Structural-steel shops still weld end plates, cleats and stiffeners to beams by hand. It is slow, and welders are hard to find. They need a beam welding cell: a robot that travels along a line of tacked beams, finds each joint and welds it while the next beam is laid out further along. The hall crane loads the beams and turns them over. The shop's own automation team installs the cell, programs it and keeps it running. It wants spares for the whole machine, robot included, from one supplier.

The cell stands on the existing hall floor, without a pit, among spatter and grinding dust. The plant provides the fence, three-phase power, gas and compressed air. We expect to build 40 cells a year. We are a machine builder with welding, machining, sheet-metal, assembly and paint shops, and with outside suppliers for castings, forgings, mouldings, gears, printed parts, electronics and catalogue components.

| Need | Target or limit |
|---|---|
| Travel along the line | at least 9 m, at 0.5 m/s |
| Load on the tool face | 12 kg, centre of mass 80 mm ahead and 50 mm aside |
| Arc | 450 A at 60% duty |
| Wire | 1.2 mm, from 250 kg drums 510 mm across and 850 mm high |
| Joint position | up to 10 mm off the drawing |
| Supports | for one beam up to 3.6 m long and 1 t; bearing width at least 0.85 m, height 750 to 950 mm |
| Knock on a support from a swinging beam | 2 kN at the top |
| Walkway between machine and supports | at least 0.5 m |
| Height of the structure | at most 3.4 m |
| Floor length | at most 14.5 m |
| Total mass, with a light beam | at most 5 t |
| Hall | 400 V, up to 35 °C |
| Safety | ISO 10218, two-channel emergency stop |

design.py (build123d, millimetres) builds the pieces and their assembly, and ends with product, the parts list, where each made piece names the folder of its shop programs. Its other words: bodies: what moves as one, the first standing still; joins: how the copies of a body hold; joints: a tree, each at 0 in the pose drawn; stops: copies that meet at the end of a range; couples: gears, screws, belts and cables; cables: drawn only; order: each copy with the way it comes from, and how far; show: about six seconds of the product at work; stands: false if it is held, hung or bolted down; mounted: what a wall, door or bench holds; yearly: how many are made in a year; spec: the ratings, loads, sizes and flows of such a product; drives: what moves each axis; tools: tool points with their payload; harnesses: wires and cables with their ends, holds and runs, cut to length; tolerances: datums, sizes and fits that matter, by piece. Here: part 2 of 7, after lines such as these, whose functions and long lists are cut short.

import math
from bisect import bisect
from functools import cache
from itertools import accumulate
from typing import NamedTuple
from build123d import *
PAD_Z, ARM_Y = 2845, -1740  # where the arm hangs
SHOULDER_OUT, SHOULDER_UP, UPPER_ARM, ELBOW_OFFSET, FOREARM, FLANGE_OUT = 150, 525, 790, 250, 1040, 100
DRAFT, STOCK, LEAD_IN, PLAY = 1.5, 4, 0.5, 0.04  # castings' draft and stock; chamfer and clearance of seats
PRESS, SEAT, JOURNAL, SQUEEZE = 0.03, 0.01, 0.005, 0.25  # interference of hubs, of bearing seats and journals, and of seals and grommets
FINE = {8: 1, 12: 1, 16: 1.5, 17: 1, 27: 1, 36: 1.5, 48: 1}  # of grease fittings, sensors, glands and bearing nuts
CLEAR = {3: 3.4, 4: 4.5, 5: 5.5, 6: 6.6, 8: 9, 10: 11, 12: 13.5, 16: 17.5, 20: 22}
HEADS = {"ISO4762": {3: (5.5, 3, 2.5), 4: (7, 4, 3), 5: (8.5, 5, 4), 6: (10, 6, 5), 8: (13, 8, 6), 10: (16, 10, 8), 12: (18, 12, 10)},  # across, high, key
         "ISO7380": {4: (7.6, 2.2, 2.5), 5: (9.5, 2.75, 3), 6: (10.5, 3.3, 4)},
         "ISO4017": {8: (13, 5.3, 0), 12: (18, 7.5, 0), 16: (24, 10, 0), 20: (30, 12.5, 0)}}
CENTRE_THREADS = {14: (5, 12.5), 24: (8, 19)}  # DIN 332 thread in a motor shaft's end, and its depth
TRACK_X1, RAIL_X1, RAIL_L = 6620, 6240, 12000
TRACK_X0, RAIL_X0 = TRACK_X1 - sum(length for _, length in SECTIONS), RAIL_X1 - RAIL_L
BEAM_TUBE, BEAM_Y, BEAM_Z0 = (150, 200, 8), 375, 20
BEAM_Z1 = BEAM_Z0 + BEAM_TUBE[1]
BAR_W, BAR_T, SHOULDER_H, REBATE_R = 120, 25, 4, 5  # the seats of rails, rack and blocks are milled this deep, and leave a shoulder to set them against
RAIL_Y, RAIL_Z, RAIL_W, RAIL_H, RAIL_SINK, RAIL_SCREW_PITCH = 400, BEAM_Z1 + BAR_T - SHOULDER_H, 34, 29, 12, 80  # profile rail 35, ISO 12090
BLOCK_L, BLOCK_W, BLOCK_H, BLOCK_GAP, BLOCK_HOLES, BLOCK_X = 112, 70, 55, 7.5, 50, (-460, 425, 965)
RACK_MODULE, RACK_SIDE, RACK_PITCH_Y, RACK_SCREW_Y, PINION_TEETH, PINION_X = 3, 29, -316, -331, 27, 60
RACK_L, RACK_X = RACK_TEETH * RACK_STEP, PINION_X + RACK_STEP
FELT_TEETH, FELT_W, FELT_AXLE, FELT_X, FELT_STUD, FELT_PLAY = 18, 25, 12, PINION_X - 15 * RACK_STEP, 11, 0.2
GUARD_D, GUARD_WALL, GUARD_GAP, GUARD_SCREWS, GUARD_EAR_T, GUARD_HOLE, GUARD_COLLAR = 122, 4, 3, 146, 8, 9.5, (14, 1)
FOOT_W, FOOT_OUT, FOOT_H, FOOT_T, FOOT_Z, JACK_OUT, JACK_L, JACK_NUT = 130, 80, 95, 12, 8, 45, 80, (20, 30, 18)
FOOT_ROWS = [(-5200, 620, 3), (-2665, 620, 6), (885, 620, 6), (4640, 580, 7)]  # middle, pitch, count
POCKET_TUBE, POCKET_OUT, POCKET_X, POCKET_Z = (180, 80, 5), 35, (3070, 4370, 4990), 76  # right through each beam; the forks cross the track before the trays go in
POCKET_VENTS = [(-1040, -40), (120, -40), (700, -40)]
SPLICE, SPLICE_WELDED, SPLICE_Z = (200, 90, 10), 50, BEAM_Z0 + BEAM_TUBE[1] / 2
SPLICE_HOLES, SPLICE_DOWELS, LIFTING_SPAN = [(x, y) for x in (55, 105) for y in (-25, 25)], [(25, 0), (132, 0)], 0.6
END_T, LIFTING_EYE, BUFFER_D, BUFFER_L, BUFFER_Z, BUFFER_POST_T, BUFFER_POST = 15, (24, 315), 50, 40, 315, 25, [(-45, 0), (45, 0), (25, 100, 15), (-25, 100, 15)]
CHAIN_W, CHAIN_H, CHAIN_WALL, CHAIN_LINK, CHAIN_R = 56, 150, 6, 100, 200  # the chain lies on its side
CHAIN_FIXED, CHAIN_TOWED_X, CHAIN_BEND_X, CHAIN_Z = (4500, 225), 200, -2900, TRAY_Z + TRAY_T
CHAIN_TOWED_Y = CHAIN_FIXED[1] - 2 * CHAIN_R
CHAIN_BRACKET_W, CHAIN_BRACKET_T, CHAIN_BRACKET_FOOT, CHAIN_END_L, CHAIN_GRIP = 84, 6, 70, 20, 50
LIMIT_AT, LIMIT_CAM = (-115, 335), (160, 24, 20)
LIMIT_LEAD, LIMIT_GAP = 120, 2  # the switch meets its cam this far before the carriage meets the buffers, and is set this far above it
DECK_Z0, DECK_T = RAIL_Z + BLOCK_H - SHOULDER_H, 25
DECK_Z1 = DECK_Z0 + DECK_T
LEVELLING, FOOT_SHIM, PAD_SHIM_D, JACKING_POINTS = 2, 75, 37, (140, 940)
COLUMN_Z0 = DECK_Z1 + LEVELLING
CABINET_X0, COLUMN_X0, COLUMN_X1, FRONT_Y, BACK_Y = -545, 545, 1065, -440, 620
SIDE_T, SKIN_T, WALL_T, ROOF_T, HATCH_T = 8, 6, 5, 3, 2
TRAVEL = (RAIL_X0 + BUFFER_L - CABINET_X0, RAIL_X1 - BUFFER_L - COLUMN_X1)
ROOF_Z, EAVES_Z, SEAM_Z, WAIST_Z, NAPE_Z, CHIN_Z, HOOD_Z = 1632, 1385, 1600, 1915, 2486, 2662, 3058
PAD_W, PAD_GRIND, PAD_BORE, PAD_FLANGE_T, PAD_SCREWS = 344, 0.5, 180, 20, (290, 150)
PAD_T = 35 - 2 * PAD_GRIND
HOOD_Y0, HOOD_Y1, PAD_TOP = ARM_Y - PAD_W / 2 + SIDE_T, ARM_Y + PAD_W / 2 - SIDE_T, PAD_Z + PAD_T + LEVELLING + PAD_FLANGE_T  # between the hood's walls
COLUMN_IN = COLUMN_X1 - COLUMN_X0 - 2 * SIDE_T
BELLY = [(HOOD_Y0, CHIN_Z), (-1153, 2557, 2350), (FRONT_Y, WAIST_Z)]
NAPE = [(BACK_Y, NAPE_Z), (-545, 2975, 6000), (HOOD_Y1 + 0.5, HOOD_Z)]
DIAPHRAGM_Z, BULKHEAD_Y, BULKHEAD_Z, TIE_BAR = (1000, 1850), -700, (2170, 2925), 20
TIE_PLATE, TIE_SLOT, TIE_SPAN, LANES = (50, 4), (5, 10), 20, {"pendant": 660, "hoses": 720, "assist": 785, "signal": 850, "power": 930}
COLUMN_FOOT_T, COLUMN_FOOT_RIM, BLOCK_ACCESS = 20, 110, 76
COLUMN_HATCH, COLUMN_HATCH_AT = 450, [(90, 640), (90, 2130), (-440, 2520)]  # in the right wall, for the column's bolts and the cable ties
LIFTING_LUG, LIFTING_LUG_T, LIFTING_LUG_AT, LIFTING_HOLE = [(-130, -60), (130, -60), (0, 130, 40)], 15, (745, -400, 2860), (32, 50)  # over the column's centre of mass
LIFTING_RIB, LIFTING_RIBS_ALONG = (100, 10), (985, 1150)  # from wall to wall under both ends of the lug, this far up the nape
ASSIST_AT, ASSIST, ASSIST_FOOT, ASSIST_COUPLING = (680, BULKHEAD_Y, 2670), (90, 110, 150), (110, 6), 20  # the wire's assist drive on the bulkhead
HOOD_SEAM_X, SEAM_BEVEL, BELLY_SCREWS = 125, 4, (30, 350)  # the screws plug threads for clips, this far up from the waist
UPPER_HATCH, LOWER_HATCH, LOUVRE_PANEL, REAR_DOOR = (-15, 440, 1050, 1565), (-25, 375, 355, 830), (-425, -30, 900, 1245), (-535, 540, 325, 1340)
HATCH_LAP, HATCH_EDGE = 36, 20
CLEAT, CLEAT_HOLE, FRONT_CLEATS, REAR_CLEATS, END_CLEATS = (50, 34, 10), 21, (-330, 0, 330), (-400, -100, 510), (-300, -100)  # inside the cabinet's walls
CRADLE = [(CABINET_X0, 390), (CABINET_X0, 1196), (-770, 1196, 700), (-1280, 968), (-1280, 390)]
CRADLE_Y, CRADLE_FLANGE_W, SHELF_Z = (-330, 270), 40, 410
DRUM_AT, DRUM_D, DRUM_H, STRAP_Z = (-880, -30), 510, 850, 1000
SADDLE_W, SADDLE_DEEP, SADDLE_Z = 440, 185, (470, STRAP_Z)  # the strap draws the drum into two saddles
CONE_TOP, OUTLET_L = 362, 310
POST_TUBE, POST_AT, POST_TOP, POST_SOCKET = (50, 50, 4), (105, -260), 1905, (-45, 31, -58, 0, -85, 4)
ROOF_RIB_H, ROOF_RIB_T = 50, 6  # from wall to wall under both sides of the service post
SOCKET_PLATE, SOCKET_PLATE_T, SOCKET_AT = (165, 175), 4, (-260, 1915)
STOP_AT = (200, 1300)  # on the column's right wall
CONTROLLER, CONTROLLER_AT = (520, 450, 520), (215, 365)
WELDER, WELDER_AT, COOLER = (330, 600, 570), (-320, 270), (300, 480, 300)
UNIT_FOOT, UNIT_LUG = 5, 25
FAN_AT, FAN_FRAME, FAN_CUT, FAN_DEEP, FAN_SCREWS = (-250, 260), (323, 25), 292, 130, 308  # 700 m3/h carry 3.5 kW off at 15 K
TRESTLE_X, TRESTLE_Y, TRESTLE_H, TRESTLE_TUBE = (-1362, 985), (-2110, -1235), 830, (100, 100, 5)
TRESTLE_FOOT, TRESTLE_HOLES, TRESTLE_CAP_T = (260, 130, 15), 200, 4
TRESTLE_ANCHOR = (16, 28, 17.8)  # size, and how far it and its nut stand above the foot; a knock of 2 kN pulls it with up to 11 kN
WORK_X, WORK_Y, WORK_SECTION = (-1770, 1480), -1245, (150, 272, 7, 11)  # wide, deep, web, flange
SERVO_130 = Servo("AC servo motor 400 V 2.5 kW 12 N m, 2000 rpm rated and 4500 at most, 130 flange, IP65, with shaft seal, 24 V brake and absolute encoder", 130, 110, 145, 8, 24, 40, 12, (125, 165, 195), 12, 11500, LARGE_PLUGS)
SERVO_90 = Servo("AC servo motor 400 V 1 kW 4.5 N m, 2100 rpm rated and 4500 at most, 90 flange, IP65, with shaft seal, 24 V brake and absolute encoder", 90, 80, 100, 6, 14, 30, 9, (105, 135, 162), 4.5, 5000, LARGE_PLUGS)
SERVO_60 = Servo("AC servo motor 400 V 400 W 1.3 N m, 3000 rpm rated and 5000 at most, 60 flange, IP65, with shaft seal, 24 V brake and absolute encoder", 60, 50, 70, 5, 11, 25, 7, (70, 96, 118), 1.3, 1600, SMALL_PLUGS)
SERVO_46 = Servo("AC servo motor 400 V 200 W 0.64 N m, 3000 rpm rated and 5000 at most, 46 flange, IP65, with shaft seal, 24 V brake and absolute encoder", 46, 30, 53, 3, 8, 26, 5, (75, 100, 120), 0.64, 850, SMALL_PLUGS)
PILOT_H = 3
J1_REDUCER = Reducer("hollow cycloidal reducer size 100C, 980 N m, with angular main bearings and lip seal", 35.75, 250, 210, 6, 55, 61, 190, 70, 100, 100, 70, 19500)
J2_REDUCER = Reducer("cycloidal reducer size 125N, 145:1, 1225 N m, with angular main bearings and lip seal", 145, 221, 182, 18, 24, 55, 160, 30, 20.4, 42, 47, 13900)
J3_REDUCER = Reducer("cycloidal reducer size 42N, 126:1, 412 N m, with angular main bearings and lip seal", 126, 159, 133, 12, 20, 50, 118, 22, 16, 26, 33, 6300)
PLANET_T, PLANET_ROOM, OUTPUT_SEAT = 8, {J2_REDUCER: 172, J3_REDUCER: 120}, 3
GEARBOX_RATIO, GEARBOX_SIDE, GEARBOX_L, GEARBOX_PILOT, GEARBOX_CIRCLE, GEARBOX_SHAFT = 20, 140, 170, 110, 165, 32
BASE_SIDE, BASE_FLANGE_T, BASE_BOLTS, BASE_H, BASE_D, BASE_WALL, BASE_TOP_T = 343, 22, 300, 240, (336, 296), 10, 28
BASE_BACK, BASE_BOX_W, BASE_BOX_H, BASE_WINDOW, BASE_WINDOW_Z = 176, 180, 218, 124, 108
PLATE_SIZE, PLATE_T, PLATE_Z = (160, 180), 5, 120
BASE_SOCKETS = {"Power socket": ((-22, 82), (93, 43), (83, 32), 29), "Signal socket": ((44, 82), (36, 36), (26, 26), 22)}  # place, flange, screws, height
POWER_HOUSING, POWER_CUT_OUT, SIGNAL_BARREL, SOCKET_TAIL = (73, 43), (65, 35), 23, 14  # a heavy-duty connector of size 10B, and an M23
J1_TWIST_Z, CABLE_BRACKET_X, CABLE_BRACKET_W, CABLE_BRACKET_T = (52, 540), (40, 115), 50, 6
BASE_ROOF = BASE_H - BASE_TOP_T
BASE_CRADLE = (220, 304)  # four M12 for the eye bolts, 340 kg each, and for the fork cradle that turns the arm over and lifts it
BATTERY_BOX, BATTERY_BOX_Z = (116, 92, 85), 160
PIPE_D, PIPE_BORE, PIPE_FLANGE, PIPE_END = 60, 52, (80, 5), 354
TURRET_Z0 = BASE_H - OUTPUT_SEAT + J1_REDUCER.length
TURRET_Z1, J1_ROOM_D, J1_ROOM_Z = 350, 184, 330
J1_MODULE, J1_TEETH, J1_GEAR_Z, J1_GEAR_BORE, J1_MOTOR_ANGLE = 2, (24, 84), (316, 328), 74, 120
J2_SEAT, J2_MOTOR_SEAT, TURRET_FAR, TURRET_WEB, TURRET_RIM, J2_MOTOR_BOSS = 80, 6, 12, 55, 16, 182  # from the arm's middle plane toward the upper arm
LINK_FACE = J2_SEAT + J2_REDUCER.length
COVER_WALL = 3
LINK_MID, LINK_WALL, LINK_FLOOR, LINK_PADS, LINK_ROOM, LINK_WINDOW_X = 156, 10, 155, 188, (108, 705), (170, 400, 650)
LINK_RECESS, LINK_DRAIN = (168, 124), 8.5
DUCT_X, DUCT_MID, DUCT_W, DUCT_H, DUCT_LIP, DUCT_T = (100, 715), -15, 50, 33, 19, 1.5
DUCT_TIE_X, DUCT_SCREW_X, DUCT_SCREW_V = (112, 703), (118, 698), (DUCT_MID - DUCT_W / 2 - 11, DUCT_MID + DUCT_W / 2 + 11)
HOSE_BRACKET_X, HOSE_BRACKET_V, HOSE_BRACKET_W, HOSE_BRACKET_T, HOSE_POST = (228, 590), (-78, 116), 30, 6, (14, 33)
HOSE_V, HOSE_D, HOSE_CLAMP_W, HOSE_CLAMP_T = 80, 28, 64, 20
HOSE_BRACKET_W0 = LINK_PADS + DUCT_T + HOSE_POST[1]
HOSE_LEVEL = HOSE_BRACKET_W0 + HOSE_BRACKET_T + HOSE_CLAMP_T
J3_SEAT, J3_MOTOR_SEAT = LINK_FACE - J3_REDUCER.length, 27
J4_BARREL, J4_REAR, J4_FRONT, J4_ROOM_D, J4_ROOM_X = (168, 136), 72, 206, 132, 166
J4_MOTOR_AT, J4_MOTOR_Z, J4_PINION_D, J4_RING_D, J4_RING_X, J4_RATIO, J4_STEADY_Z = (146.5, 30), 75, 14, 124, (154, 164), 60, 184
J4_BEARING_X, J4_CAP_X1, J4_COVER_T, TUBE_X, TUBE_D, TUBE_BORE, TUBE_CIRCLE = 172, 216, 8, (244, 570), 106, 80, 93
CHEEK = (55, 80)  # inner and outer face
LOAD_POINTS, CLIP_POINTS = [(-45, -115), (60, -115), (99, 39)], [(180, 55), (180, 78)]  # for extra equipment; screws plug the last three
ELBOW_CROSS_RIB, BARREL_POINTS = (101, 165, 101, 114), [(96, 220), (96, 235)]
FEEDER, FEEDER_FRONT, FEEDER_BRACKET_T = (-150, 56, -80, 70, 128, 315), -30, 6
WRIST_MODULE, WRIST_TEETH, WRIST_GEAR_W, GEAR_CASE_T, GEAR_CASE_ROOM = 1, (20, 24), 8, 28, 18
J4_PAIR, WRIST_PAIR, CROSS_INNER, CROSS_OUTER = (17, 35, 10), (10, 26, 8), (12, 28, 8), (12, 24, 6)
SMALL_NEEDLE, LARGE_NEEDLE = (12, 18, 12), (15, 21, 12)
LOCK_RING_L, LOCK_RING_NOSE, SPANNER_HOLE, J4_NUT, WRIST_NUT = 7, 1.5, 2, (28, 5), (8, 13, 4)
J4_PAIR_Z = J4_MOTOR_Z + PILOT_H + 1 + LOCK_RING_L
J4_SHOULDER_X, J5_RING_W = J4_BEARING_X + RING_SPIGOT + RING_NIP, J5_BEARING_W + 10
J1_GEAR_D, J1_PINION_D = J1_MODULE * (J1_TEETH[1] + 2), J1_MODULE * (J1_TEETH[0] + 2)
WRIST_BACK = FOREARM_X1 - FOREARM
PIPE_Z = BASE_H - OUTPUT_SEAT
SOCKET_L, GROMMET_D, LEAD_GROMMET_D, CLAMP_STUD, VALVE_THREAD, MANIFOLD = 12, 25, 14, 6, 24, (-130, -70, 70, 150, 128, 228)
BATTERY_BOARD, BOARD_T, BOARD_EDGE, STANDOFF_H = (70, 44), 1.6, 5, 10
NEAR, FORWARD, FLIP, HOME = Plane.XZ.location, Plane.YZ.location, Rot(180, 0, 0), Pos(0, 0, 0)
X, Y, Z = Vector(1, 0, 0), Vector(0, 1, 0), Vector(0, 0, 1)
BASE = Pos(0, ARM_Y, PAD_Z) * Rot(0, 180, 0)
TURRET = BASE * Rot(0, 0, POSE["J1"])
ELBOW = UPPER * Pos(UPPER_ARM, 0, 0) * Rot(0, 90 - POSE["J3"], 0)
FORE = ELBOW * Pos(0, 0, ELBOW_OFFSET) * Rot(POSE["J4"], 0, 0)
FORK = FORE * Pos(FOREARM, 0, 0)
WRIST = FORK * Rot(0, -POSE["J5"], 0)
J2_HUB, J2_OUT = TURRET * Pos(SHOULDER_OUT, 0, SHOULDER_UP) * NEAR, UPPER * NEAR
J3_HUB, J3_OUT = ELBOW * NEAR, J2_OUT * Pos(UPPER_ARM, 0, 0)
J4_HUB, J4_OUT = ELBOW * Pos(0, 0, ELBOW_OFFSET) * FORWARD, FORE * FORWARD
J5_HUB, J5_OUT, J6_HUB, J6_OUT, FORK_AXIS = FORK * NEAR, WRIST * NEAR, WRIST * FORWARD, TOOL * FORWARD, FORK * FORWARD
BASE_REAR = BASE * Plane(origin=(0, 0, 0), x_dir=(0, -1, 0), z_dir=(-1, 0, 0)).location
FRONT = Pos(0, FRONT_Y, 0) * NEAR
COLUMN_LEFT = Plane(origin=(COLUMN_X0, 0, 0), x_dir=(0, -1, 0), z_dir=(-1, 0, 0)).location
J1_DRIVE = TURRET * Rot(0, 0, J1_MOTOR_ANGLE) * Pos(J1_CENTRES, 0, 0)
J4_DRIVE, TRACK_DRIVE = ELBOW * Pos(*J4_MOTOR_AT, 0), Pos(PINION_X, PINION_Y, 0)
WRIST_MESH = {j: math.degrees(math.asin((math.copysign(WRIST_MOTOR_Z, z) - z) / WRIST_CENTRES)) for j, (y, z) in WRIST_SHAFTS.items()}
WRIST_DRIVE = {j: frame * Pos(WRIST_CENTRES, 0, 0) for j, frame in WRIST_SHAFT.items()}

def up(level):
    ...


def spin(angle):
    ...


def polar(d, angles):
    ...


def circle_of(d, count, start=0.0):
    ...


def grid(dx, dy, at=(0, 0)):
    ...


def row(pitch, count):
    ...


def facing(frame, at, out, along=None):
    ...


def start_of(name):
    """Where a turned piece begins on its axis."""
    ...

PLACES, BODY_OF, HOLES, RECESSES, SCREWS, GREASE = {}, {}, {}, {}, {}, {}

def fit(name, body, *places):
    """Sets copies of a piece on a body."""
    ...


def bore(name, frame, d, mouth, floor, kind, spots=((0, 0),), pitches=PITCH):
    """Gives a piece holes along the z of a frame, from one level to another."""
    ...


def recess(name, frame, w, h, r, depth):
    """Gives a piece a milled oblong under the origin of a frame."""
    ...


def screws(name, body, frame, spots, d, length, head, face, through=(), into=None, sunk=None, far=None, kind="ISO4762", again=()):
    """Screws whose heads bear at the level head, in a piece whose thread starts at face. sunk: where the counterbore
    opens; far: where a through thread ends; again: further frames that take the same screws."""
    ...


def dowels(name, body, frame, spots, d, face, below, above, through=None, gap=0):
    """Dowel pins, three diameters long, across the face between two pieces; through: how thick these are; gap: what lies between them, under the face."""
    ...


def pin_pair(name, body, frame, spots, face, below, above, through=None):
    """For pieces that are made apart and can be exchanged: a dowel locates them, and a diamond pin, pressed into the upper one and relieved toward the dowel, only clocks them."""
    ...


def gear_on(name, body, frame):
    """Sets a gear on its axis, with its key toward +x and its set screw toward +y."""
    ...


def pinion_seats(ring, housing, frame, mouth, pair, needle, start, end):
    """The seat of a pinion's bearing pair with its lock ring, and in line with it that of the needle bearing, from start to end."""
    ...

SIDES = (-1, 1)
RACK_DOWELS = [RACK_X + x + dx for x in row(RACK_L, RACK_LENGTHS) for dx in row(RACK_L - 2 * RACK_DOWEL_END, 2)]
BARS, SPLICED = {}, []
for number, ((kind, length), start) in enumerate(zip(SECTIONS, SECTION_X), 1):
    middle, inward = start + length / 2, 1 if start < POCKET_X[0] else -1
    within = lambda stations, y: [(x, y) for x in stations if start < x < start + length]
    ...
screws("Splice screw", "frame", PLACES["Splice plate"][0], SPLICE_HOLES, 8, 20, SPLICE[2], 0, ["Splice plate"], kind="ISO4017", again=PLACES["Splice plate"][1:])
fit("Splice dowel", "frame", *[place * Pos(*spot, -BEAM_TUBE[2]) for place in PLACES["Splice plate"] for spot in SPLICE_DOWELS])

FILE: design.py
bore("Splice plate", PLACES["Splice plate"][0], 8, SPLICE[2], 0, "reamed", SPLICE_DOWELS)
for beam in ("Short track beam", "Track beam"):
    for kind, spots in (("tapped through", SPLICE_HOLES), ("reamed", SPLICE_DOWELS)):
        bore(beam, PLACES["Splice plate"][SPLICED.index(beam)], 8, 0, -BEAM_TUBE[2], kind, spots)
fit("Foot", "frame", *[Pos(x + dx, s * (BEAM_Y + BEAM_TUBE[0] / 2), FOOT_Z) * spin(90 + 90 * s) for x, *pitched in FOOT_ROWS for s in SIDES for dx in row(*pitched)])
# Each foot is levelled by a hollow screw, and drawn down on it by a floor anchor through the screw
JACKS = [place * Pos(0, -JACK_OUT, -FOOT_Z) for place in PLACES["Foot"]]
bore("Foot", JACKS[0], JACK_NUT[0], FOOT_Z + FOOT_T, FOOT_Z, "tapped through")
for piece, level in (("Floor washer", 0), ("Jack screw", JACK_L), ("Jack nut", FOOT_Z + FOOT_T), ("Floor anchor", JACK_L + HEADS["ISO4017"][20][1])):
    fit(piece, "frame", *[frame * up(level) for frame in JACKS])
fit("Fork pocket", "frame", *[Pos(x, s * (BEAM_Y + POCKET_OUT / 2), POCKET_Z) * spin(90) for s in SIDES for x in POCKET_X])
for x in POCKET_X:
    for s in SIDES:
        recess("Pocket track beam", facing(HOME, (x, s * BEAM_TUBE[0] / 2 - BEAM_Y, POCKET_Z), Y * s, X), POCKET_TUBE[0] + 0.2, POCKET_TUBE[1] + 0.2, 2 * POCKET_TUBE[2], BEAM_TUBE[2] + 0.5)
for s in SIDES:
    bore("Pocket track beam", PLACES["Pocket track beam"][0] * NEAR, CLEAR[8], s * BEAM_TUBE[0] / 2, s * (BEAM_TUBE[0] / 2 - BEAM_TUBE[2]), "drilled", POCKET_VENTS)
fit("End plate", "frame", Pos(TRACK_X1, 0, 0) * FORWARD, Pos(TRACK_X0, 0, 0) * spin(180) * FORWARD)
bore("End plate", PLACES["End plate"][0], LIFTING_EYE[0], END_T, 0, "drilled", [(s * BEAM_Y, LIFTING_EYE[1]) for s in SIDES])
fit("Buffer post", "frame", *[place * Pos(s * BEAM_Y, BEAM_Z1 + BAR_T, inset) for place, inset in zip(PLACES["End plate"], (RAIL_X1 - TRACK_X1, TRACK_X0 - RAIL_X0)) for s in SIDES])
fit("Buffer", "frame", *[place * Pos(0, BUFFER_Z - BEAM_Z1 - BAR_T, 0) * FLIP for place in PLACES["Buffer post"]])
bore("Buffer post", PLACES["Buffer"][0], 10, 0, -BUFFER_POST_T, "tapped through")
fit("Guide rail", "frame", *[Pos(RAIL_X0 + RAIL_L / 2, s * RAIL_Y, RAIL_Z) for s in SIDES])
fit("Rack", "frame", Pos(RACK_X, RACK_PITCH_Y, RAIL_Z))
for piece, screw, height in (("Guide rail", "Rail screw", RAIL_H), ("Rack", "Rack screw", RACK_SIDE)):
    heads = [place.position for place in PLACES[screw] if place.position.Y < 0]
    bore(piece, HOME, CLEAR[8], heads[0].Z, RAIL_Z, "drilled", [(p.X, p.Y) for p in heads])
    bore(piece, HOME, 14, RAIL_Z + height, heads[0].Z, "milled", [(p.X, p.Y) for p in heads])
fit("Rack dowel", "frame", *[Pos(x, RACK_SCREW_Y, RAIL_Z + RACK_SIDE - 43) for x in RACK_DOWELS])
bore("Rack", up(RAIL_Z), 8, RACK_SIDE, 0, "reamed", [(x, RACK_SCREW_Y) for x in RACK_DOWELS])
fit("Limit cam", "frame", *[Pos(LIMIT_AT[0] + end + s * (LIMIT_CAM[0] / 2 - LIMIT_LEAD), LIMIT_AT[1], BEAM_Z1 + BAR_T) for s, end in zip(SIDES, TRAVEL)])
fit("Energy chain", "frame", Pos(CHAIN_BEND_X, CHAIN_FIXED[1] - CHAIN_R, CHAIN_Z))
fit("Chain anchor", "frame", Pos(*CHAIN_FIXED, CHAIN_Z))

# ---- Trestles and work
fit("Trestle foot", "frame", *[Pos(x, y, 0) for x in TRESTLE_X for y in TRESTLE_Y])
fit("Trestle leg", "frame", *[place * up(TRESTLE_FOOT[2]) for place in PLACES["Trestle foot"]])
fit("Trestle top", "frame", *[Pos(x, sum(TRESTLE_Y) / 2, TRESTLE_H - TRESTLE_TUBE[1] / 2) * spin(90) for x in TRESTLE_X])
TRESTLE_L = TRESTLE_Y[1] - TRESTLE_Y[0] + TRESTLE_TUBE[0]
fit("Trestle cap", "frame", *[place * spin(a) * FORWARD * up(TRESTLE_L / 2) for place in PLACES["Trestle top"] for a in (0, 180)])
bore("Trestle foot", PLACES["Trestle foot"][0], CLEAR[TRESTLE_ANCHOR[0]], TRESTLE_FOOT[2], 0, "drilled", [(x, 0) for x in row(TRESTLE_HOLES, 2)])
fit("Trestle anchor", "frame", *[place * Pos(x, 0, TRESTLE_FOOT[2]) for place in PLACES["Trestle foot"] for x in row(TRESTLE_HOLES, 2)])
fit("Work beam", "frame", Pos(0, WORK_Y, TRESTLE_H))
fit("Return clamp", "frame", Pos(TRESTLE_X[0] - 10, TRESTLE_Y[0] + 75, TRESTLE_H))

# ---- Carriage
fit("Deck", "carriage", up(DECK_Z0))
fit("Guide block", "carriage", *[Pos(x, s * RAIL_Y, RAIL_Z) for s in SIDES for x in BLOCK_X])
screws("Block screw", "carriage", HOME, [spot for s in SIDES for x in BLOCK_X for spot in grid(BLOCK_HOLES, BLOCK_HOLES, (x, s * RAIL_Y))], 8, 20, DECK_Z1 - 11, DECK_Z0 + SHOULDER_H, ["Deck"], sunk=DECK_Z1)
for place in PLACES["Guide block"]:  # the near blocks lie against their shoulders, the far ones follow their rail
    recess("Deck", place * Pos(0, -2 * REBATE_R * (place.position.Y < 0), DECK_Z0 - RAIL_Z) * FLIP, BLOCK_L + 4 * REBATE_R, BLOCK_W + 4 * REBATE_R, REBATE_R, SHOULDER_H)
bore("Guide block", PLACES["Guide block"][0], 8, BLOCK_H, BLOCK_H - 12, "tapped", grid(BLOCK_HOLES, BLOCK_HOLES))
fit("Track gearbox case", "carriage", TRACK_DRIVE * up(DECK_Z1))
fit("Track gearbox output", "track pinion", TRACK_DRIVE * up(DECK_Z1) * spin(-90))
gear_on("Track pinion", "track pinion", TRACK_DRIVE * spin(-90))
bore("Deck", TRACK_DRIVE, GEARBOX_PILOT + 2, DECK_Z1, DECK_Z0, "drilled")  # with room to set the backlash
screws("Gearbox screw", "carriage", TRACK_DRIVE, circle_of(GEARBOX_CIRCLE, 4, 45), 10, 35, DECK_Z1 + 15, DECK_Z1, ["Track gearbox case"], "Deck", far=DECK_Z0)
fit("Pinion guard", "carriage", TRACK_DRIVE * up(DECK_Z0))
screws("Pinion guard screw", "carriage", PLACES["Pinion guard"][0], GUARD_SPOTS := circle_of(GUARD_SCREWS, 2), 6, 16, -GUARD_EAR_T - GUARD_COLLAR[1], 0, into="Deck", far=DECK_T)
fit("Guard sleeve", "carriage", *[PLACES["Pinion guard"][0] * Pos(*spot, -GUARD_EAR_T) for spot in GUARD_SPOTS])
bore("Pinion guard", PLACES["Pinion guard"][0], GUARD_HOLE, -GUARD_EAR_T, 0, "drilled", GUARD_SPOTS)
fit("Limit switch", "carriage", Pos(*LIMIT_AT, DECK_Z1))
# The lubricator feeds a felt pinion through its axle; the felt runs in the rack's teeth
FELT = Pos(FELT_X, RACK_PITCH_Y + RACK_MODULE * FELT_TEETH / 2, 0)
fit("Rack lubricator", "carriage", FELT * up(DECK_Z1))
fit("Felt pinion axle", "carriage", FELT * up(DECK_Z0))
fit("Felt pinion", "felt pinion", FELT * up(RAIL_Z + RACK_SIDE - FELT_W) * spin(-90))
bore("Deck", PLACES["Limit switch"][0], 12, 0, -DECK_T, "tapped through", pitches=FINE)
bore("Deck", PLACES["Rack lubricator"][0], 16, 0, -DECK_T, "tapped through", pitches=FINE)
fit("Tow arm", "carriage", Pos(CHAIN_TOWED_X, CHAIN_TOWED_Y, DECK_Z0))
screws("Tow arm screw", "carriage", PLACES["Tow arm"][0], [(-45, y) for y in row(44, 2)], 8, 20, -CHAIN_BRACKET_T, 0, ["Tow arm"], "Deck", far=DECK_T)
fit("Chain end", "carriage", Pos(CHAIN_TOWED_X, CHAIN_TOWED_Y, CHAIN_Z))
for piece, link, at, end in (("Chain anchor", "frame", CHAIN_FIXED, "Energy chain"), ("Tow arm", "carriage", (CHAIN_TOWED_X, CHAIN_TOWED_Y), "Chain end")):
    screws(piece + " chain screw", link, Pos(*at, CHAIN_Z + CHAIN_H / 2 + 6) * FORWARD, grid(CHAIN_BRACKET_W - 16, CHAIN_H - 50), 6, 20, CHAIN_BRACKET_T, 0, [piece], end)

COLUMN_MID = (COLUMN_X0 + COLUMN_X1) / 2
COLUMN_PLAN = (COLUMN_IN, BACK_Y - FRONT_Y - 2 * SKIN_T)
fit("Column foot", "carriage", Pos(COLUMN_MID, (FRONT_Y + BACK_Y) / 2, COLUMN_Z0))
COLUMN_SPOTS = [(x, y) for x in row(COLUMN_IN - COLUMN_FOOT_RIM, 2) for y in row(260, 4)]
screws("Column bolt", "carriage", PLACES["Column foot"][0], COLUMN_SPOTS, 20, 45, COLUMN_FOOT_T, -LEVELLING, ["Column foot"], "Deck", far=-LEVELLING - DECK_T, kind="ISO4017")
# The fitter's four jacking screws set the pad level; the column is then shimmed and bolted, and the dowel holes are reamed through foot and deck together
bore("Column foot", PLACES["Column foot"][0], 16, COLUMN_FOOT_T, 0, "tapped through", grid(*JACKING_POINTS))
fit("Column shim", "carriage", *[PLACES["Column foot"][0] * Pos(x, y, -LEVELLING) * spin(180 * (x < 0)) for x, y in COLUMN_SPOTS])
dowels("Column dowel", "carriage", PLACES["Column foot"][0], [(s * (COLUMN_IN - COLUMN_FOOT_RIM) / 2, -s * 200) for s in SIDES], 12, 0, "Deck", "Column foot", (DECK_T, COLUMN_FOOT_T), LEVELLING)
fit("Column left side", "carriage", FORWARD * up(COLUMN_X0))
fit("Column right side", "carriage", FORWARD * up(COLUMN_X1 - SIDE_T))
fit("Column hatch", "carriage", *[FORWARD * Pos(*at, COLUMN_X1) for at in COLUMN_HATCH_AT])
for k, place in enumerate(PLACES["Column hatch"]):
    span = COLUMN_HATCH - 2 * HATCH_EDGE
    screws("Column hatch screw", "carriage", place, grid(span, span / 2) + grid(span / 2, span), 5, 8, HATCH_T, 0, ["Column hatch"] * (k == 0), "Column right side", far=-SIDE_T, kind="ISO7380")
fit("Lifting lug", "carriage", FORWARD * up(LIFTING_LUG_AT[0] - LIFTING_LUG_T / 2))
NAPE_PATH = Plane.YZ * FilletPolyline([corner[:2] for corner in NAPE], radius=NAPE[1][2]).wire()
for share in (along / NAPE_PATH.length for along in LIFTING_RIBS_ALONG):
    fit("Lifting rib", "carriage", facing(Pos(COLUMN_MID, 0, 0), NAPE_PATH @ share, NAPE_PATH % share, X) * Pos(0, -SKIN_T - LIFTING_RIB[0] / 2, -LIFTING_RIB[1] / 2))
fit("Diaphragm", "carriage", *[PLACES["Column foot"][0] * up(z - COLUMN_Z0) for z in DIAPHRAGM_Z])
fit("Bulkhead", "carriage", Pos(COLUMN_MID, BULKHEAD_Y, sum(BULKHEAD_Z) / 2) * NEAR)
fit("Feed assist", "carriage", facing(HOME, ASSIST_AT, Y, X))
screws("Feed assist screw", "carriage", PLACES["Feed assist"][0], [(25 - ASSIST_FOOT[0], y) for y in row(ASSIST[1] - 30, 2)], 6, 12, ASSIST_FOOT[1], 0, ["Feed assist"], "Bulkhead", far=-SKIN_T)
fit("Tie plate", "carriage", *[place * up(SKIN_T + TIE_PLATE[0] / 2) * Rot(angle, 0, 0) * up(TIE_BAR / 2 - TIE_PLATE[1])
                               for place, angle in zip(PLACES["Diaphragm"] + PLACES["Bulkhead"], (90, 90, -90))])
fit("Column front", "carriage", Pos(COLUMN_MID, FRONT_Y, (COLUMN_Z0 + SEAM_Z) / 2) * NEAR)
fit("Column waist", "carriage", Pos(COLUMN_MID, FRONT_Y, (SEAM_Z + WAIST_Z) / 2) * NEAR)
fit("Column back", "carriage", Pos(COLUMN_MID, BACK_Y, (COLUMN_Z0 + NAPE_Z - SKIN_T) / 2) * NEAR)
for piece in ("Column belly", "Column nape"):
    fit(piece, "carriage", Pos(COLUMN_MID, 0, 0))
BELLY_PATH = Plane.YZ * FilletPolyline([corner[:2] for corner in BELLY[::-1]], radius=BELLY[1][2]).wire()
for share in (along / BELLY_PATH.length for along in BELLY_SCREWS):
    screws("Belly screw", "carriage", facing(PLACES["Column belly"][0], BELLY_PATH @ share, X.cross(BELLY_PATH % share), X), circle_of(COLUMN_IN - 2 * HATCH_EDGE, 2), 5, 8, 0.01, 0,
           into="Column belly", far=-SKIN_T - 0.5, kind="ISO7380")
fit("Arm pad", "carriage", Pos(0, ARM_Y, PAD_Z))
# The ground pad is never welded: it is screwed under the hood's flange, and its shims take up the flange's warp
PAD_SPOTS = grid(*PAD_SCREWS) + grid(*PAD_SCREWS[::-1])
fit("Pad flange", "carriage", PLACES["Arm pad"][0] * up(PAD_T + LEVELLING))
fit("Pad shim", "carriage", *[PLACES["Arm pad"][0] * Pos(*spot, PAD_T) for spot in PAD_SPOTS])
screws("Pad screw", "carriage", PLACES["Arm pad"][0], PAD_SPOTS, 12, 40, 14, PAD_T, ["Arm pad"], sunk=0)
bore("Pad flange", PLACES["Pad flange"][0], 12, 0, PAD_FLANGE_T, "tapped through", PAD_SPOTS)
for piece in ("Hood front", "Hood nose"):
    fit(piece, "carriage", Pos(0, HOOD_Y0, 0) * NEAR)
fit("Hood rear", "carriage", Pos(0, HOOD_Y1 + SIDE_T, 0) * NEAR)
for piece in ("Hood crown", "Hood throat"):
    fit(piece, "carriage", Pos(0, ARM_Y, 0))
fit("Hood floor", "carriage", up(PAD_TOP))

CABINET_IN = CABINET_X0 + SKIN_T
fit("Cabinet end", "carriage", FORWARD * up(CABINET_X0))
fit("Cabinet front", "carriage", FRONT * up(-WALL_T))
fit("Cabinet rear", "carriage", Pos(0, BACK_Y, 0) * NEAR)
fit("Cabinet roof", "carriage", Pos((CABINET_IN + COLUMN_X0) / 2, 0, 0))
fit("Roof rib", "carriage", *[FORWARD * up(POST_AT[0] + dx - ROOF_RIB_T / 2) for dx in row(POST_TUBE[0] - ROOF_RIB_T, 2)])
# The cabinet is welded by itself, and screwed to the finished deck by its cleats; the paint is masked under them, for the earth
fit("Cabinet cleat", "carriage", *[Pos(x, FRONT_Y + WALL_T, DECK_Z1) for x in FRONT_CLEATS], *[Pos(x, BACK_Y - WALL_T, DECK_Z1) * spin(180) for x in REAR_CLEATS],
    *[Pos(CABINET_IN, y, DECK_Z1) * spin(-90) for y in END_CLEATS])
for k, place in enumerate(PLACES["Cabinet cleat"]):
    screws("Cabinet screw", "carriage", place, [(0, CLEAT_HOLE)], 10, 30, CLEAT[2], 0, ["Cabinet cleat"] * (k == 0), "Deck", far=-DECK_T)
HATCHES = {"Upper hatch": UPPER_HATCH, "Lower hatch": LOWER_HATCH, "Louvre panel": LOUVRE_PANEL, "Rear door": REAR_DOOR}
for piece, (x0, x1, z0, z1) in HATCHES.items():
    middle, w, h = Pos((x0 + x1) / 2, (z0 + z1) / 2, 0), x1 - x0 - 2 * HATCH_EDGE, z1 - z0 - 2 * HATCH_EDGE
    rear = piece == "Rear door"
    fit(piece, "carriage", PLACES["Cabinet rear"][0] * middle * Rot(0, 180, 0) if rear else FRONT * middle)
    spots = grid(w, h) if piece == "Louvre panel" else grid(w, h / 2) + grid(w / 2, h)
    screws("Door screw" if rear else "Hatch screw", "carriage", PLACES[piece][0], spots, 5, 8, HATCH_T, 0, [piece], "Cabinet rear" if rear else "Cabinet front", far=-WALL_T, kind="ISO7380")
fit("Cabinet fan", "carriage", PLACES["Rear door"][0] * Pos(*FAN_AT, HATCH_T))
screws("Fan screw", "carriage", PLACES["Cabinet fan"][0], grid(FAN_SCREWS, FAN_SCREWS), 4, 12, -HATCH_T, 0, ["Rear door"], "Cabinet fan")
fit("Cradle side", "carriage", Pos(0, CRADLE_Y[0] + SKIN_T, 0) * NEAR, Pos(0, CRADLE_Y[1], 0) * NEAR)
fit("Cradle flange", "carriage", *[Pos(CABINET_X0, y + s * CRADLE_FLANGE_W / 2, (CRADLE[0][1] + CRADLE[1][1]) / 2) * Rot(0, -90, 0) for s, y in zip(SIDES, CRADLE_Y)])
fit("Drum shelf", "carriage", Pos((CRADLE[0][0] + CRADLE[-1][0]) / 2, sum(CRADLE_Y) / 2, SHELF_Z - SKIN_T))
fit("Drum saddle", "carriage", *[Pos(*DRUM_AT, z - SKIN_T / 2) for z in SADDLE_Z])
fit("Wire drum", "carriage", Pos(*DRUM_AT, SHELF_Z))
fit("Drum cone", "carriage", Pos(*DRUM_AT, SHELF_Z + DRUM_H))
fit("Wire outlet", "carriage", PLACES["Drum cone"][0] * up(CONE_TOP))
fit("Drum strap", "carriage", Pos(*DRUM_AT, STRAP_Z))
STRAP_SPOTS = [(DRUM_AT[1] + s * (DRUM_D / 2 + 20), STRAP_Z) for s in SIDES]
screws("Strap screw", "carriage", FORWARD, STRAP_SPOTS, 6, 10, CABINET_X0 - 3, CABINET_X0, ["Drum strap"], "Cabinet end", far=CABINET_IN)
fit("Service post", "carriage", Pos(*POST_AT, POST_TOP))
fit("Torch service unit", "carriage", Pos(POST_AT[0], POST_AT[1] + POST_TUBE[1] / 2, POST_TOP))
screws("Service unit screw", "carriage", PLACES["Service post"][0] * FORWARD, [(0, -20), (0, -65)], 8, 70, POST_SOCKET[1], -POST_TUBE[0] / 2, ["Torch service unit", "Service post"],
       "Torch service unit", far=POST_SOCKET[0])
fit("Socket plate", "carriage", COLUMN_LEFT * Pos(-SOCKET_AT[0], SOCKET_AT[1], 0))
screws("Socket plate screw", "carriage", PLACES["Socket plate"][0], grid(SOCKET_PLATE[0] - 30, SOCKET_PLATE[1] - 30), 6, 12, SOCKET_PLATE_T, 0, ["Socket plate"], "Column left side", far=-SIDE_T, kind="ISO7380")
fit("Pendant socket", "carriage", PLACES["Socket plate"][0] * up(SOCKET_PLATE_T))
screws("Pendant socket screw", "carriage", PLACES["Pendant socket"][0], grid(44, 44), 4, 8, 4, 0, ["Pendant socket"], "Socket plate", far=-SOCKET_PLATE_T)
fit("Stop button", "carriage", FORWARD * Pos(*STOP_AT, COLUMN_X1))
fit("Stop button contacts", "carriage", PLACES["Stop button"][0] * up(-SIDE_T))
bore("Column right side", PLACES["Stop button"][0], 22.5, 0, -SIDE_T, "drilled")
for piece, size, at in (("Robot controller", CONTROLLER, CONTROLLER_AT), ("Welding source", WELDER, WELDER_AT)):
    fit(piece, "carriage", Pos(*at, DECK_Z1))
    screws("Unit screw", "carriage", PLACES[piece][0], grid(size[0] + UNIT_LUG, size[1] - 100), 8, 20, UNIT_FOOT, 0, [piece], "Deck", far=-DECK_T)
fit("Water cooler", "carriage", PLACES["Welding source"][0] * up(WELDER[2]))
screws("Cooler screw", "carriage", PLACES["Water cooler"][0], grid(COOLER[0] - 100, COOLER[1] + UNIT_LUG), 6, 12, UNIT_FOOT, 0, ["Water cooler"], "Welding source")

# ---- Base and J1
for piece, link, frame in (("Base", "carriage", BASE), ("Turret", "turret", TURRET), ("Upper arm", "upper arm", J2_OUT), ("Elbow housing", "elbow", ELBOW),
                           ("Forearm", "forearm", FORE), ("Forearm lid", "forearm", FORE), ("Wrist body", "forearm", FORK), ("Wrist housing", "wrist", WRIST)):
    fit(piece, link, frame)
for piece, link, frame in (("Cable pipe", "carriage", BASE), ("J4 spindle", "forearm", J4_OUT), ("J4 cap", "elbow", J4_HUB), ("J4 cover", "elbow", J4_HUB), ("Forearm tube", "forearm", J4_OUT),
                           ("J5 spindle", "wrist", J5_OUT), ("J5 retainer", "forearm", J5_HUB), ("Tool flange", "flange", J6_OUT), ("J6 nut", "flange", J6_OUT), ("J6 cap", "wrist", J6_HUB)):
    fit(piece, link, frame * up(start_of(piece)))
screws("Base bolt", "carriage", BASE, grid(BASE_BOLTS, BASE_BOLTS), 16, 50, BASE_FLANGE_T - 2, 0, ["Base"], "Arm pad", sunk=BASE_FLANGE_T, far=-PAD_T, kind="ISO4017")
pin_pair("Base", "carriage", BASE, [(BASE_BOLTS / 2, 110), (-BASE_BOLTS / 2, -110)], 0, "Arm pad", "Base", (PAD_T, BASE_FLANGE_T))
bore("Base", BASE, 12, BASE_FLANGE_T, 0, "tapped through", grid(*BASE_CRADLE))
bore("Base", BASE, BASE_D[1] + 4, BASE_H + STOCK, BASE_H, "milled")
bore("Base", BASE, J1_REDUCER.output_d, BASE_H, PIPE_Z, "seat")
bore("Base", BASE, PIPE_FLANGE[0], PIPE_Z, PIPE_Z - PIPE_FLANGE[1], "seat")
bore("Base", BASE, PIPE_D, PIPE_Z - PIPE_FLANGE[1], BASE_H - BASE_TOP_T - 1, "milled")
fit("Pipe bush", "carriage", BASE * up(PIPE_END), BASE * up(PIPE_Z - PIPE_FLANGE[1]) * FLIP)
fit("Connector plate", "carriage", BASE_REAR * Pos(0, PLATE_Z, BASE_BACK))
PLATE_FACE = BASE_REAR * up(BASE_BACK + PLATE_T)
screws("Connector plate screw", "carriage", PLACES["Connector plate"][0], grid(PLATE_SIZE[0] - 24, PLATE_SIZE[1] - 24), 5, 12, PLATE_T, 0, ["Connector plate"], "Base")
for piece, (at, _, pitches, _) in BASE_SOCKETS.items():
    fit(piece, "carriage", place := PLATE_FACE * Pos(*at, 0))
    screws("Base socket screw", "carriage", place, grid(*pitches), 4, 8, 4, 0, [piece], "Connector plate", far=-PLATE_T)
bore("Connector plate", PLACES["Signal socket"][0], SIGNAL_BARREL + 1, 0, -PLATE_T, "drilled")
fit("Cable bracket", "carriage", BASE)
screws("Cable bracket screw", "carriage", BASE, [(CABLE_BRACKET_X[1] - x, 0) for x in (15, 45)], 6, 16, BASE_ROOF - CABLE_BRACKET_T, BASE_ROOF, ["Cable bracket"], "Base")
fit("Battery box", "carriage", PLATE_FACE * Pos(0, BATTERY_BOX_Z, 0))
BATTERY_BOX_SPOTS = grid(BATTERY_BOX[0] - 16, BATTERY_BOX[1] - 16)
screws("Battery box screw", "carriage", PLACES["Battery box"][0], BATTERY_BOX_SPOTS, 4, 10, 6, 0, ["Battery box"], "Connector plate", sunk=BATTERY_BOX[2], far=-PLATE_T)
fit("Encoder battery", "carriage", PLACES["Battery box"][0] * up(BATTERY_BOX[2] - COVER_WALL) * FLIP)
screws("Battery screw", "carriage", PLACES["Battery box"][0], [(-25, 0), (25, 0)], 4, 12, BATTERY_BOX[2], BATTERY_BOX[2] - COVER_WALL, ["Battery box"], "Encoder battery", kind="ISO7380")
fit("Lead grommet", "carriage", PLATE_FACE * Pos(0, BATTERY_BOX_Z - 32, 0))
bore("Connector plate", PLACES["Lead grommet"][0], LEAD_GROMMET_D, 0, -PLATE_T, "drilled")
BOARD_FACE, BOARD_SPOTS = PLATE_FACE * Pos(0, BATTERY_BOX_Z + 8, 0), grid(*(side - 2 * BOARD_EDGE for side in BATTERY_BOARD))
fit("Battery board", "carriage", BOARD_FACE * up(STANDOFF_H))
fit("Battery board standoff", "carriage", *[BOARD_FACE * Pos(*spot, 0) for spot in BOARD_SPOTS])
bore("Connector plate", BOARD_FACE, 3, 0, -PLATE_T, "tapped through", BOARD_SPOTS)
screws("Battery board screw", "carriage", BOARD_FACE, BOARD_SPOTS, 3, 6, STANDOFF_H + BOARD_T, STANDOFF_H)

# Reducers: the case is on the motor's link. Their seats are H7, jig-ground as they are beyond the boring head
REDUCERS = {"J1": (J1_REDUCER, TURRET * up(TURRET_Z0) * spin(J1_MOTOR_ANGLE) * FLIP, BASE * up(TURRET_Z0) * FLIP, "Turret", "Base"),
            "J2": (J2_REDUCER, J2_HUB * up(J2_SEAT), J2_OUT * up(J2_SEAT), "Turret", "Upper arm"),
            "J3": (J3_REDUCER, J3_HUB * up(J3_SEAT), J3_OUT * up(J3_SEAT), "Elbow housing", "Upper arm")}
CASE_SCREWS = {"J1": (circle_of(230, 12)[1:], 10, 60, 44), "J2": (circle_of(202, 12, 15), 10, 40, 24), "J3": (circle_of(147, 12, 15), 6, 35, 20)}
OUTPUT_SCREWS = {"J1": (polar(150, [a + b for a in (60, 180, 300) for b in (-22, 0, 22)]), 12, 40, BASE_TOP_T - OUTPUT_SEAT),
                 "J2": (polar(124, [a + b for a in (60, 180, 300) for b in (-33, -11, 11, 33)]) + circle_of(66, 3, 60), 10, 35, LINK_FLOOR - LINK_FACE),
                 "J3": (polar(92, [a + b for a in (60, 180, 300) for b in (-26, 0, 26)]), 8, 30, LINK_FLOOR - LINK_FACE)}
for j, (reducer, case, output, housing, link) in REDUCERS.items():
    fixed, moving = BODY_OF[housing + "-1"], BODY_OF[link + "-1"]
    fit(j + " reducer case", fixed, case)
    fit(j + " reducer carrier", moving, output)
    fit(j + " reducer disc", moving, *[output * up(reducer.length * f) for f in (0.14, 0.31)])
    fit(j + " reducer crank", moving, *[output * Pos(*spot, 0) for spot in circle_of(2 * reducer.crank_r, 3)])
    spots, d, length, grip = CASE_SCREWS[j]
    screws(j + " case screw", fixed, case, spots, d, length, grip, 0, [j + " reducer case"], housing, sunk=reducer.flange_t if grip < reducer.flange_t else None)
    spots, d, length, grip = OUTPUT_SCREWS[j]
    screws(j + " output screw", moving, output, spots, d, length, reducer.length + grip, reducer.length, [link], j + " reducer carrier")
    bore(housing, case, reducer.pilot, 0, -reducer.spigot - 1, "seat")

fit("J1 reducer input", "J1 centre gear", TURRET * up(TURRET_Z0))
gear_on("J1 gear", "J1 centre gear", TURRET * spin(J1_MOTOR_ANGLE + 180 / J1_TEETH[1]))
screws("J1 gear screw", "J1 centre gear", PLACES["J1 gear"][0], circle_of(86, 6), 5, 12, 6, 0, ["J1 gear"], "J1 reducer input")
gear_on("J1 pinion", "J1 rotor", J1_DRIVE)
bore("Turret", TURRET, J1_ROOM_D, TURRET_Z0 + J1_REDUCER.spigot + 1, J1_ROOM_Z, "milled")
bore("Turret", TURRET, 90 - 2 * SEAT, J1_ROOM_Z, J1_ROOM_Z + 10, "seat")
bore("Turret", TURRET, 80, J1_ROOM_Z + 10, J1_ROOM_Z + 19, "seat")
bore("Turret", J1_DRIVE, 176, TURRET_Z1 + 6, TURRET_Z1, "milled")
bore("Turret", J1_DRIVE, J1_PINION_D + 6, TURRET_Z1 - PILOT_H - 1, TURRET_Z1 - SERVO_130.shaft_l - 1, "milled")

# Motors: the frame of the rotor, whose key faces +x, and the angle from there to the sockets of the case
MOTORS = {"Track": (SERVO_130, "Track gearbox case", TRACK_DRIVE * up(DECK_Z1 + GEARBOX_L) * FLIP, -135),
          "J1": (SERVO_130, "Turret", J1_DRIVE * up(TURRET_Z1) * FLIP, -90),
          "J2": (SERVO_130, "Turret", J2_HUB * up(J2_MOTOR_SEAT), -90),
          "J3": (SERVO_90, "Elbow housing", J3_HUB * up(J3_MOTOR_SEAT), 0),
          "J4": (SERVO_60, "Elbow housing", J4_DRIVE * up(J4_MOTOR_Z), 90),
          **{j: (SERVO_46, "Wrist gear case", frame * up(WRIST_BACK - GEAR_CASE_T) * spin(180 / WRIST_TEETH[0]), -WRIST_MESH[j] - 180 / WRIST_TEETH[0]) for j, frame in WRIST_DRIVE.items()}}
for j, (servo, housing, frame, angle) in MOTORS.items():
    if housing not in PLACES:
        fit(housing, "forearm", FORK_AXIS * up(WRIST_BACK - GEAR_CASE_T))
    for part in ("stator", "brake", "encoder"):
        fit(f"{j} motor {part}", BODY_OF[housing + "-1"], frame * spin(angle))
    fit(j + " motor rotor", j + " rotor", frame)
    screws(j + " motor screw", BODY_OF[housing + "-1"], frame * spin(angle), circle_of(servo.circle, 4, 45), servo.screw, {8: 25, 6: 20, 5: 16, 3: 10}[servo.screw], -servo.flange_t, 0, into=housing)
    bore(housing, frame, servo.pilot, 0, PILOT_H + 1, "seat")
fit("Track gearbox input", "Track rotor", MOTORS["Track"][2])
for j in ("J1", "J2", "J3", "J4"):
    servo, frame = MOTORS[j][0], PLACES[j + " motor stator"][0]
    fit(j + " motor cover", BODY_OF[j + " motor stator-1"], ELBOW if j == "J4" else frame)
    screws(j + " motor cover screw", BODY_OF[j + " motor stator-1"], frame, circle_of(servo.side - 14, 2, 90), 4, 8, -servo.ends[1] - COVER_WALL, -servo.ends[1], [j + " motor cover"], sunk=-servo.ends[2] - 60)

# The input gears of J2 and J3 slide on the keyed motor shafts, and a screw in each shaft's centre thread holds them
SUN_END = {j: (REDUCERS[j][1].position - MOTORS[j][2].position).length - REDUCERS[j][0].spigot - 1 for j in ("J2", "J3")}
for (j, end), length in zip(SUN_END.items(), (30, 25)):
    servo, _, frame, _ = MOTORS[j]
    fit(j + " reducer input", j + " rotor", frame)
    screws(j + " input screw", j + " rotor", frame, [(0, 0)], CENTRE_THREADS[servo.shaft][0], length, end, servo.shaft_l, [j + " reducer input"])

# ---- J2 and the upper arm
bore("Turret", J2_HUB, J2_REDUCER.case_d + 12, J2_SEAT + STOCK, J2_SEAT, "milled")
bore("Turret", J2_HUB, PLANET_ROOM[J2_REDUCER], J2_SEAT - J2_REDUCER.spigot - 1, J2_SEAT - J2_REDUCER.spigot - PLANET_T - 3, "milled")
bore("Turret", J2_HUB, J2_MOTOR_BOSS + 6, J2_MOTOR_SEAT - STOCK, J2_MOTOR_SEAT, "milled")
fit("Eye bolt", "turret", TURRET * Pos(SHOULDER_OUT + 30, -35, 646))  # lifts the turret alone
bore("Turret", PLACES["Eye bolt"][0], 28, 10, 0, "milled")
bore("Turret", PLACES["Eye bolt"][0], 10, 0, -16, "tapped through")
for frame, reducer, dish in ((J2_OUT, J2_REDUCER, LINK_RECESS[0]), (J3_OUT, J3_REDUCER, LINK_RECESS[1])):
    bore("Upper arm", frame, reducer.output_d + 26, LINK_FACE - 14, LINK_FACE - OUTPUT_SEAT, "milled")
    bore("Upper arm", frame, reducer.output_d, LINK_FACE - OUTPUT_SEAT, LINK_FACE, "seat")
    bore("Upper arm", frame, dish - 12, LINK_FLOOR + 3, LINK_FLOOR, "milled")
bore("Upper arm", J2_OUT, LINK_DRAIN, 108, 140, "drilled", [(x, DUCT_MID) for x in LINK_WINDOW_X])
fit("Cable duct", "upper arm", J2_OUT * Pos(0, DUCT_MID, LINK_PADS))
DUCT_SPOTS, POST_SPOTS = ([(x, v) for x in xs for v in DUCT_SCREW_V] for xs in (DUCT_SCREW_X, HOSE_BRACKET_X))
bore("Upper arm", J2_OUT, 26, LINK_PADS + 3, LINK_PADS, "milled", DUCT_SPOTS + POST_SPOTS)
screws("Duct screw", "upper arm", J2_OUT, DUCT_SPOTS, 5, 10, LINK_PADS + DUCT_T, LINK_PADS, ["Cable duct"], "Upper arm")
fit("Hose post", "upper arm", *[J2_OUT * Pos(*spot, LINK_PADS + DUCT_T) for spot in POST_SPOTS])
HOSE_STATIONS = [J2_OUT * Pos(x, 0, 0) for x in HOSE_BRACKET_X]
fit("Hose bracket", "upper arm", *[frame * up(HOSE_BRACKET_W0) for frame in HOSE_STATIONS])
screws("Hose bracket screw", "upper arm", HOSE_STATIONS[0], [(0, v) for v in DUCT_SCREW_V], 6, 50, HOSE_BRACKET_W0 + HOSE_BRACKET_T, HOSE_BRACKET_W0, ["Hose bracket"], again=HOSE_STATIONS[1:])
bore("Cable duct", J2_OUT, CLEAR[6], LINK_PADS + DUCT_T, LINK_PADS, "drilled", POST_SPOTS)
bore("Upper arm", J2_OUT, 6, LINK_PADS, LINK_PADS - 18, "tapped through", POST_SPOTS)
fit("Hose clamp base", "upper arm", *[frame * up(HOSE_LEVEL) for frame in HOSE_STATIONS])
fit("Hose clamp cap", "upper arm", *[frame * up(HOSE_LEVEL) for frame in HOSE_STATIONS])
CLAMP_SPOTS = [(0, HOSE_V + v) for v in row(HOSE_CLAMP_W - 16, 2)]
screws("Hose clamp screw", "upper arm", PLACES["Hose clamp cap"][0], CLAMP_SPOTS, 5, 45, HOSE_CLAMP_T, -HOSE_CLAMP_T, into="Hose bracket", far=-HOSE_CLAMP_T - HOSE_BRACKET_T, again=PLACES["Hose clamp cap"][1:])
for piece, s in zip(("Hose clamp base", "Hose clamp cap"), SIDES):
    bore(piece, PLACES[piece][0], CLEAR[5], 0, s * HOSE_CLAMP_T, "drilled", CLAMP_SPOTS)
    bore(piece, PLACES[piece][0] * FORWARD, HOSE_D, HOSE_BRACKET_W / 2, -HOSE_BRACKET_W / 2 - 0.5, "milled", [(HOSE_V, 0)])

# ---- J3 and J4
bore("Elbow housing", J3_HUB, J3_REDUCER.case_d + 10, J3_SEAT + STOCK, J3_SEAT, "milled")
bore("Elbow housing", J3_HUB, PLANET_ROOM[J3_REDUCER], J3_SEAT - J3_REDUCER.spigot - 1, J3_SEAT - J3_REDUCER.spigot - PLANET_T - 3, "milled")
bore("Elbow housing", J3_HUB, 136, J3_MOTOR_SEAT - STOCK, J3_MOTOR_SEAT, "milled")
bore("Elbow housing", J3_HUB, 40, J3_MOTOR_SEAT + PILOT_H + 1, J3_SEAT - J3_REDUCER.spigot - PLANET_T - 2, "milled")
bore("Elbow housing", J4_HUB, J4_BARREL[1] + 8, J4_FRONT + STOCK + 2, J4_FRONT, "milled")
bore("Elbow housing", J4_HUB, 100, J4_FRONT, J4_BEARING_X, "seat")
bore("Elbow housing", J4_HUB, J4_BARREL[0] + 4, J4_REAR - STOCK - 2, J4_REAR, "milled")
bore("Elbow housing", J4_HUB, 136, J4_REAR, J4_REAR + 3, "seat")
bore("Elbow housing", J4_DRIVE, 84, J4_MOTOR_Z - STOCK, J4_MOTOR_Z, "milled")
J4_NUT_Z = J4_PAIR_Z + 2 * J4_PAIR[2]
J4_THREAD_Z = (J4_NUT_Z - J4_MOTOR_Z - 1.5, J4_NUT_Z - J4_MOTOR_Z + J4_NUT[1] + 1)  # on the pinion
pinion_seats("J4 lock ring", "Elbow housing", J4_DRIVE, J4_PAIR_Z - LOCK_RING_L, J4_PAIR, LARGE_NEEDLE, J4_STEADY_Z - 15, J4_STEADY_Z)
bore("Elbow housing", J4_DRIVE, J4_NUT[0] + 2, J4_NUT_Z, J4_NUT_Z + J4_NUT[1] + 2, "milled")
bore("Elbow housing", J4_DRIVE, 24, J4_NUT_Z + J4_NUT[1] + 2, J4_STEADY_Z - 15, "milled")
bore("Elbow housing", J4_DRIVE, 18, J4_STEADY_Z + 0.7, 204, "drilled")
fit("J4 pinion nut", "J4 rotor", J4_DRIVE * up(J4_NUT_Z))
bore("Elbow housing", J3_HUB, 10, CHEEK[1], CHEEK[0], "tapped through", LOAD_POINTS)
screws("Load point screw", "elbow", J3_HUB, LOAD_POINTS[2:], 10, 16, CHEEK[1], CHEEK[0])
screws("Clip point screw", "elbow", J3_HUB, CLIP_POINTS, 5, 8, CHEEK[1] + 0.01, CHEEK[1], into="Elbow housing")
bore("Elbow housing", J3_HUB, 9, J4_BARREL[0] / 2, CHEEK[1] - 4, "milled", BARREL_POINTS)
screws("Barrel screw", "elbow", J3_HUB, BARREL_POINTS, 4, 8, CHEEK[1] - 3.99, CHEEK[1] - 4, into="Elbow housing", far=CHEEK[0] + 2)
fit("J4 hypoid pinion", "J4 rotor", MOTORS["J4"][2])
fit("J4 hypoid ring", "forearm", J4_OUT * up(J4_RING_X[0]))
screws("J4 ring screw", "forearm", J4_OUT, circle_of(60, 8), 5, 20, J4_BEARING_X - 8, J4_SHOULDER_X, ["J4 hypoid ring"], "J4 spindle")
screws("J4 cap screw", "elbow", J4_HUB, circle_of(118, 6), 5, 16, J4_CAP_X1 - 5.5, J4_FRONT, ["J4 cap"], "Elbow housing", sunk=J4_CAP_X1)
bore("Elbow housing", J4_HUB, 4.2, J4_FRONT, J4_ROOM_X - 1, "drilled", circle_of(118, 6))  # right through, for the fixture
fit("Feeder bracket", "elbow", ELBOW)
fit("Wire feeder", "elbow", ELBOW)
fit("Feeder drive", "elbow", ELBOW)
fit("Gas valve", "elbow", ELBOW * Pos(FEEDER[0], 20, FEEDER[4] + 18) * Rot(0, -90, 0))
bore("Wire feeder", PLACES["Gas valve"][0], 12, 0, -VALVE_THREAD - 3, "tapped through")
COVER_SPOTS = circle_of(152, 6, 30)
screws("J4 cover screw", "elbow", J4_HUB, COVER_SPOTS, 6, 25, J4_REAR - J4_COVER_T - FEEDER_BRACKET_T, J4_REAR, into="Elbow housing")
bore("J4 cover", J4_HUB, CLEAR[6], J4_REAR - J4_COVER_T, J4_REAR, "drilled", COVER_SPOTS)
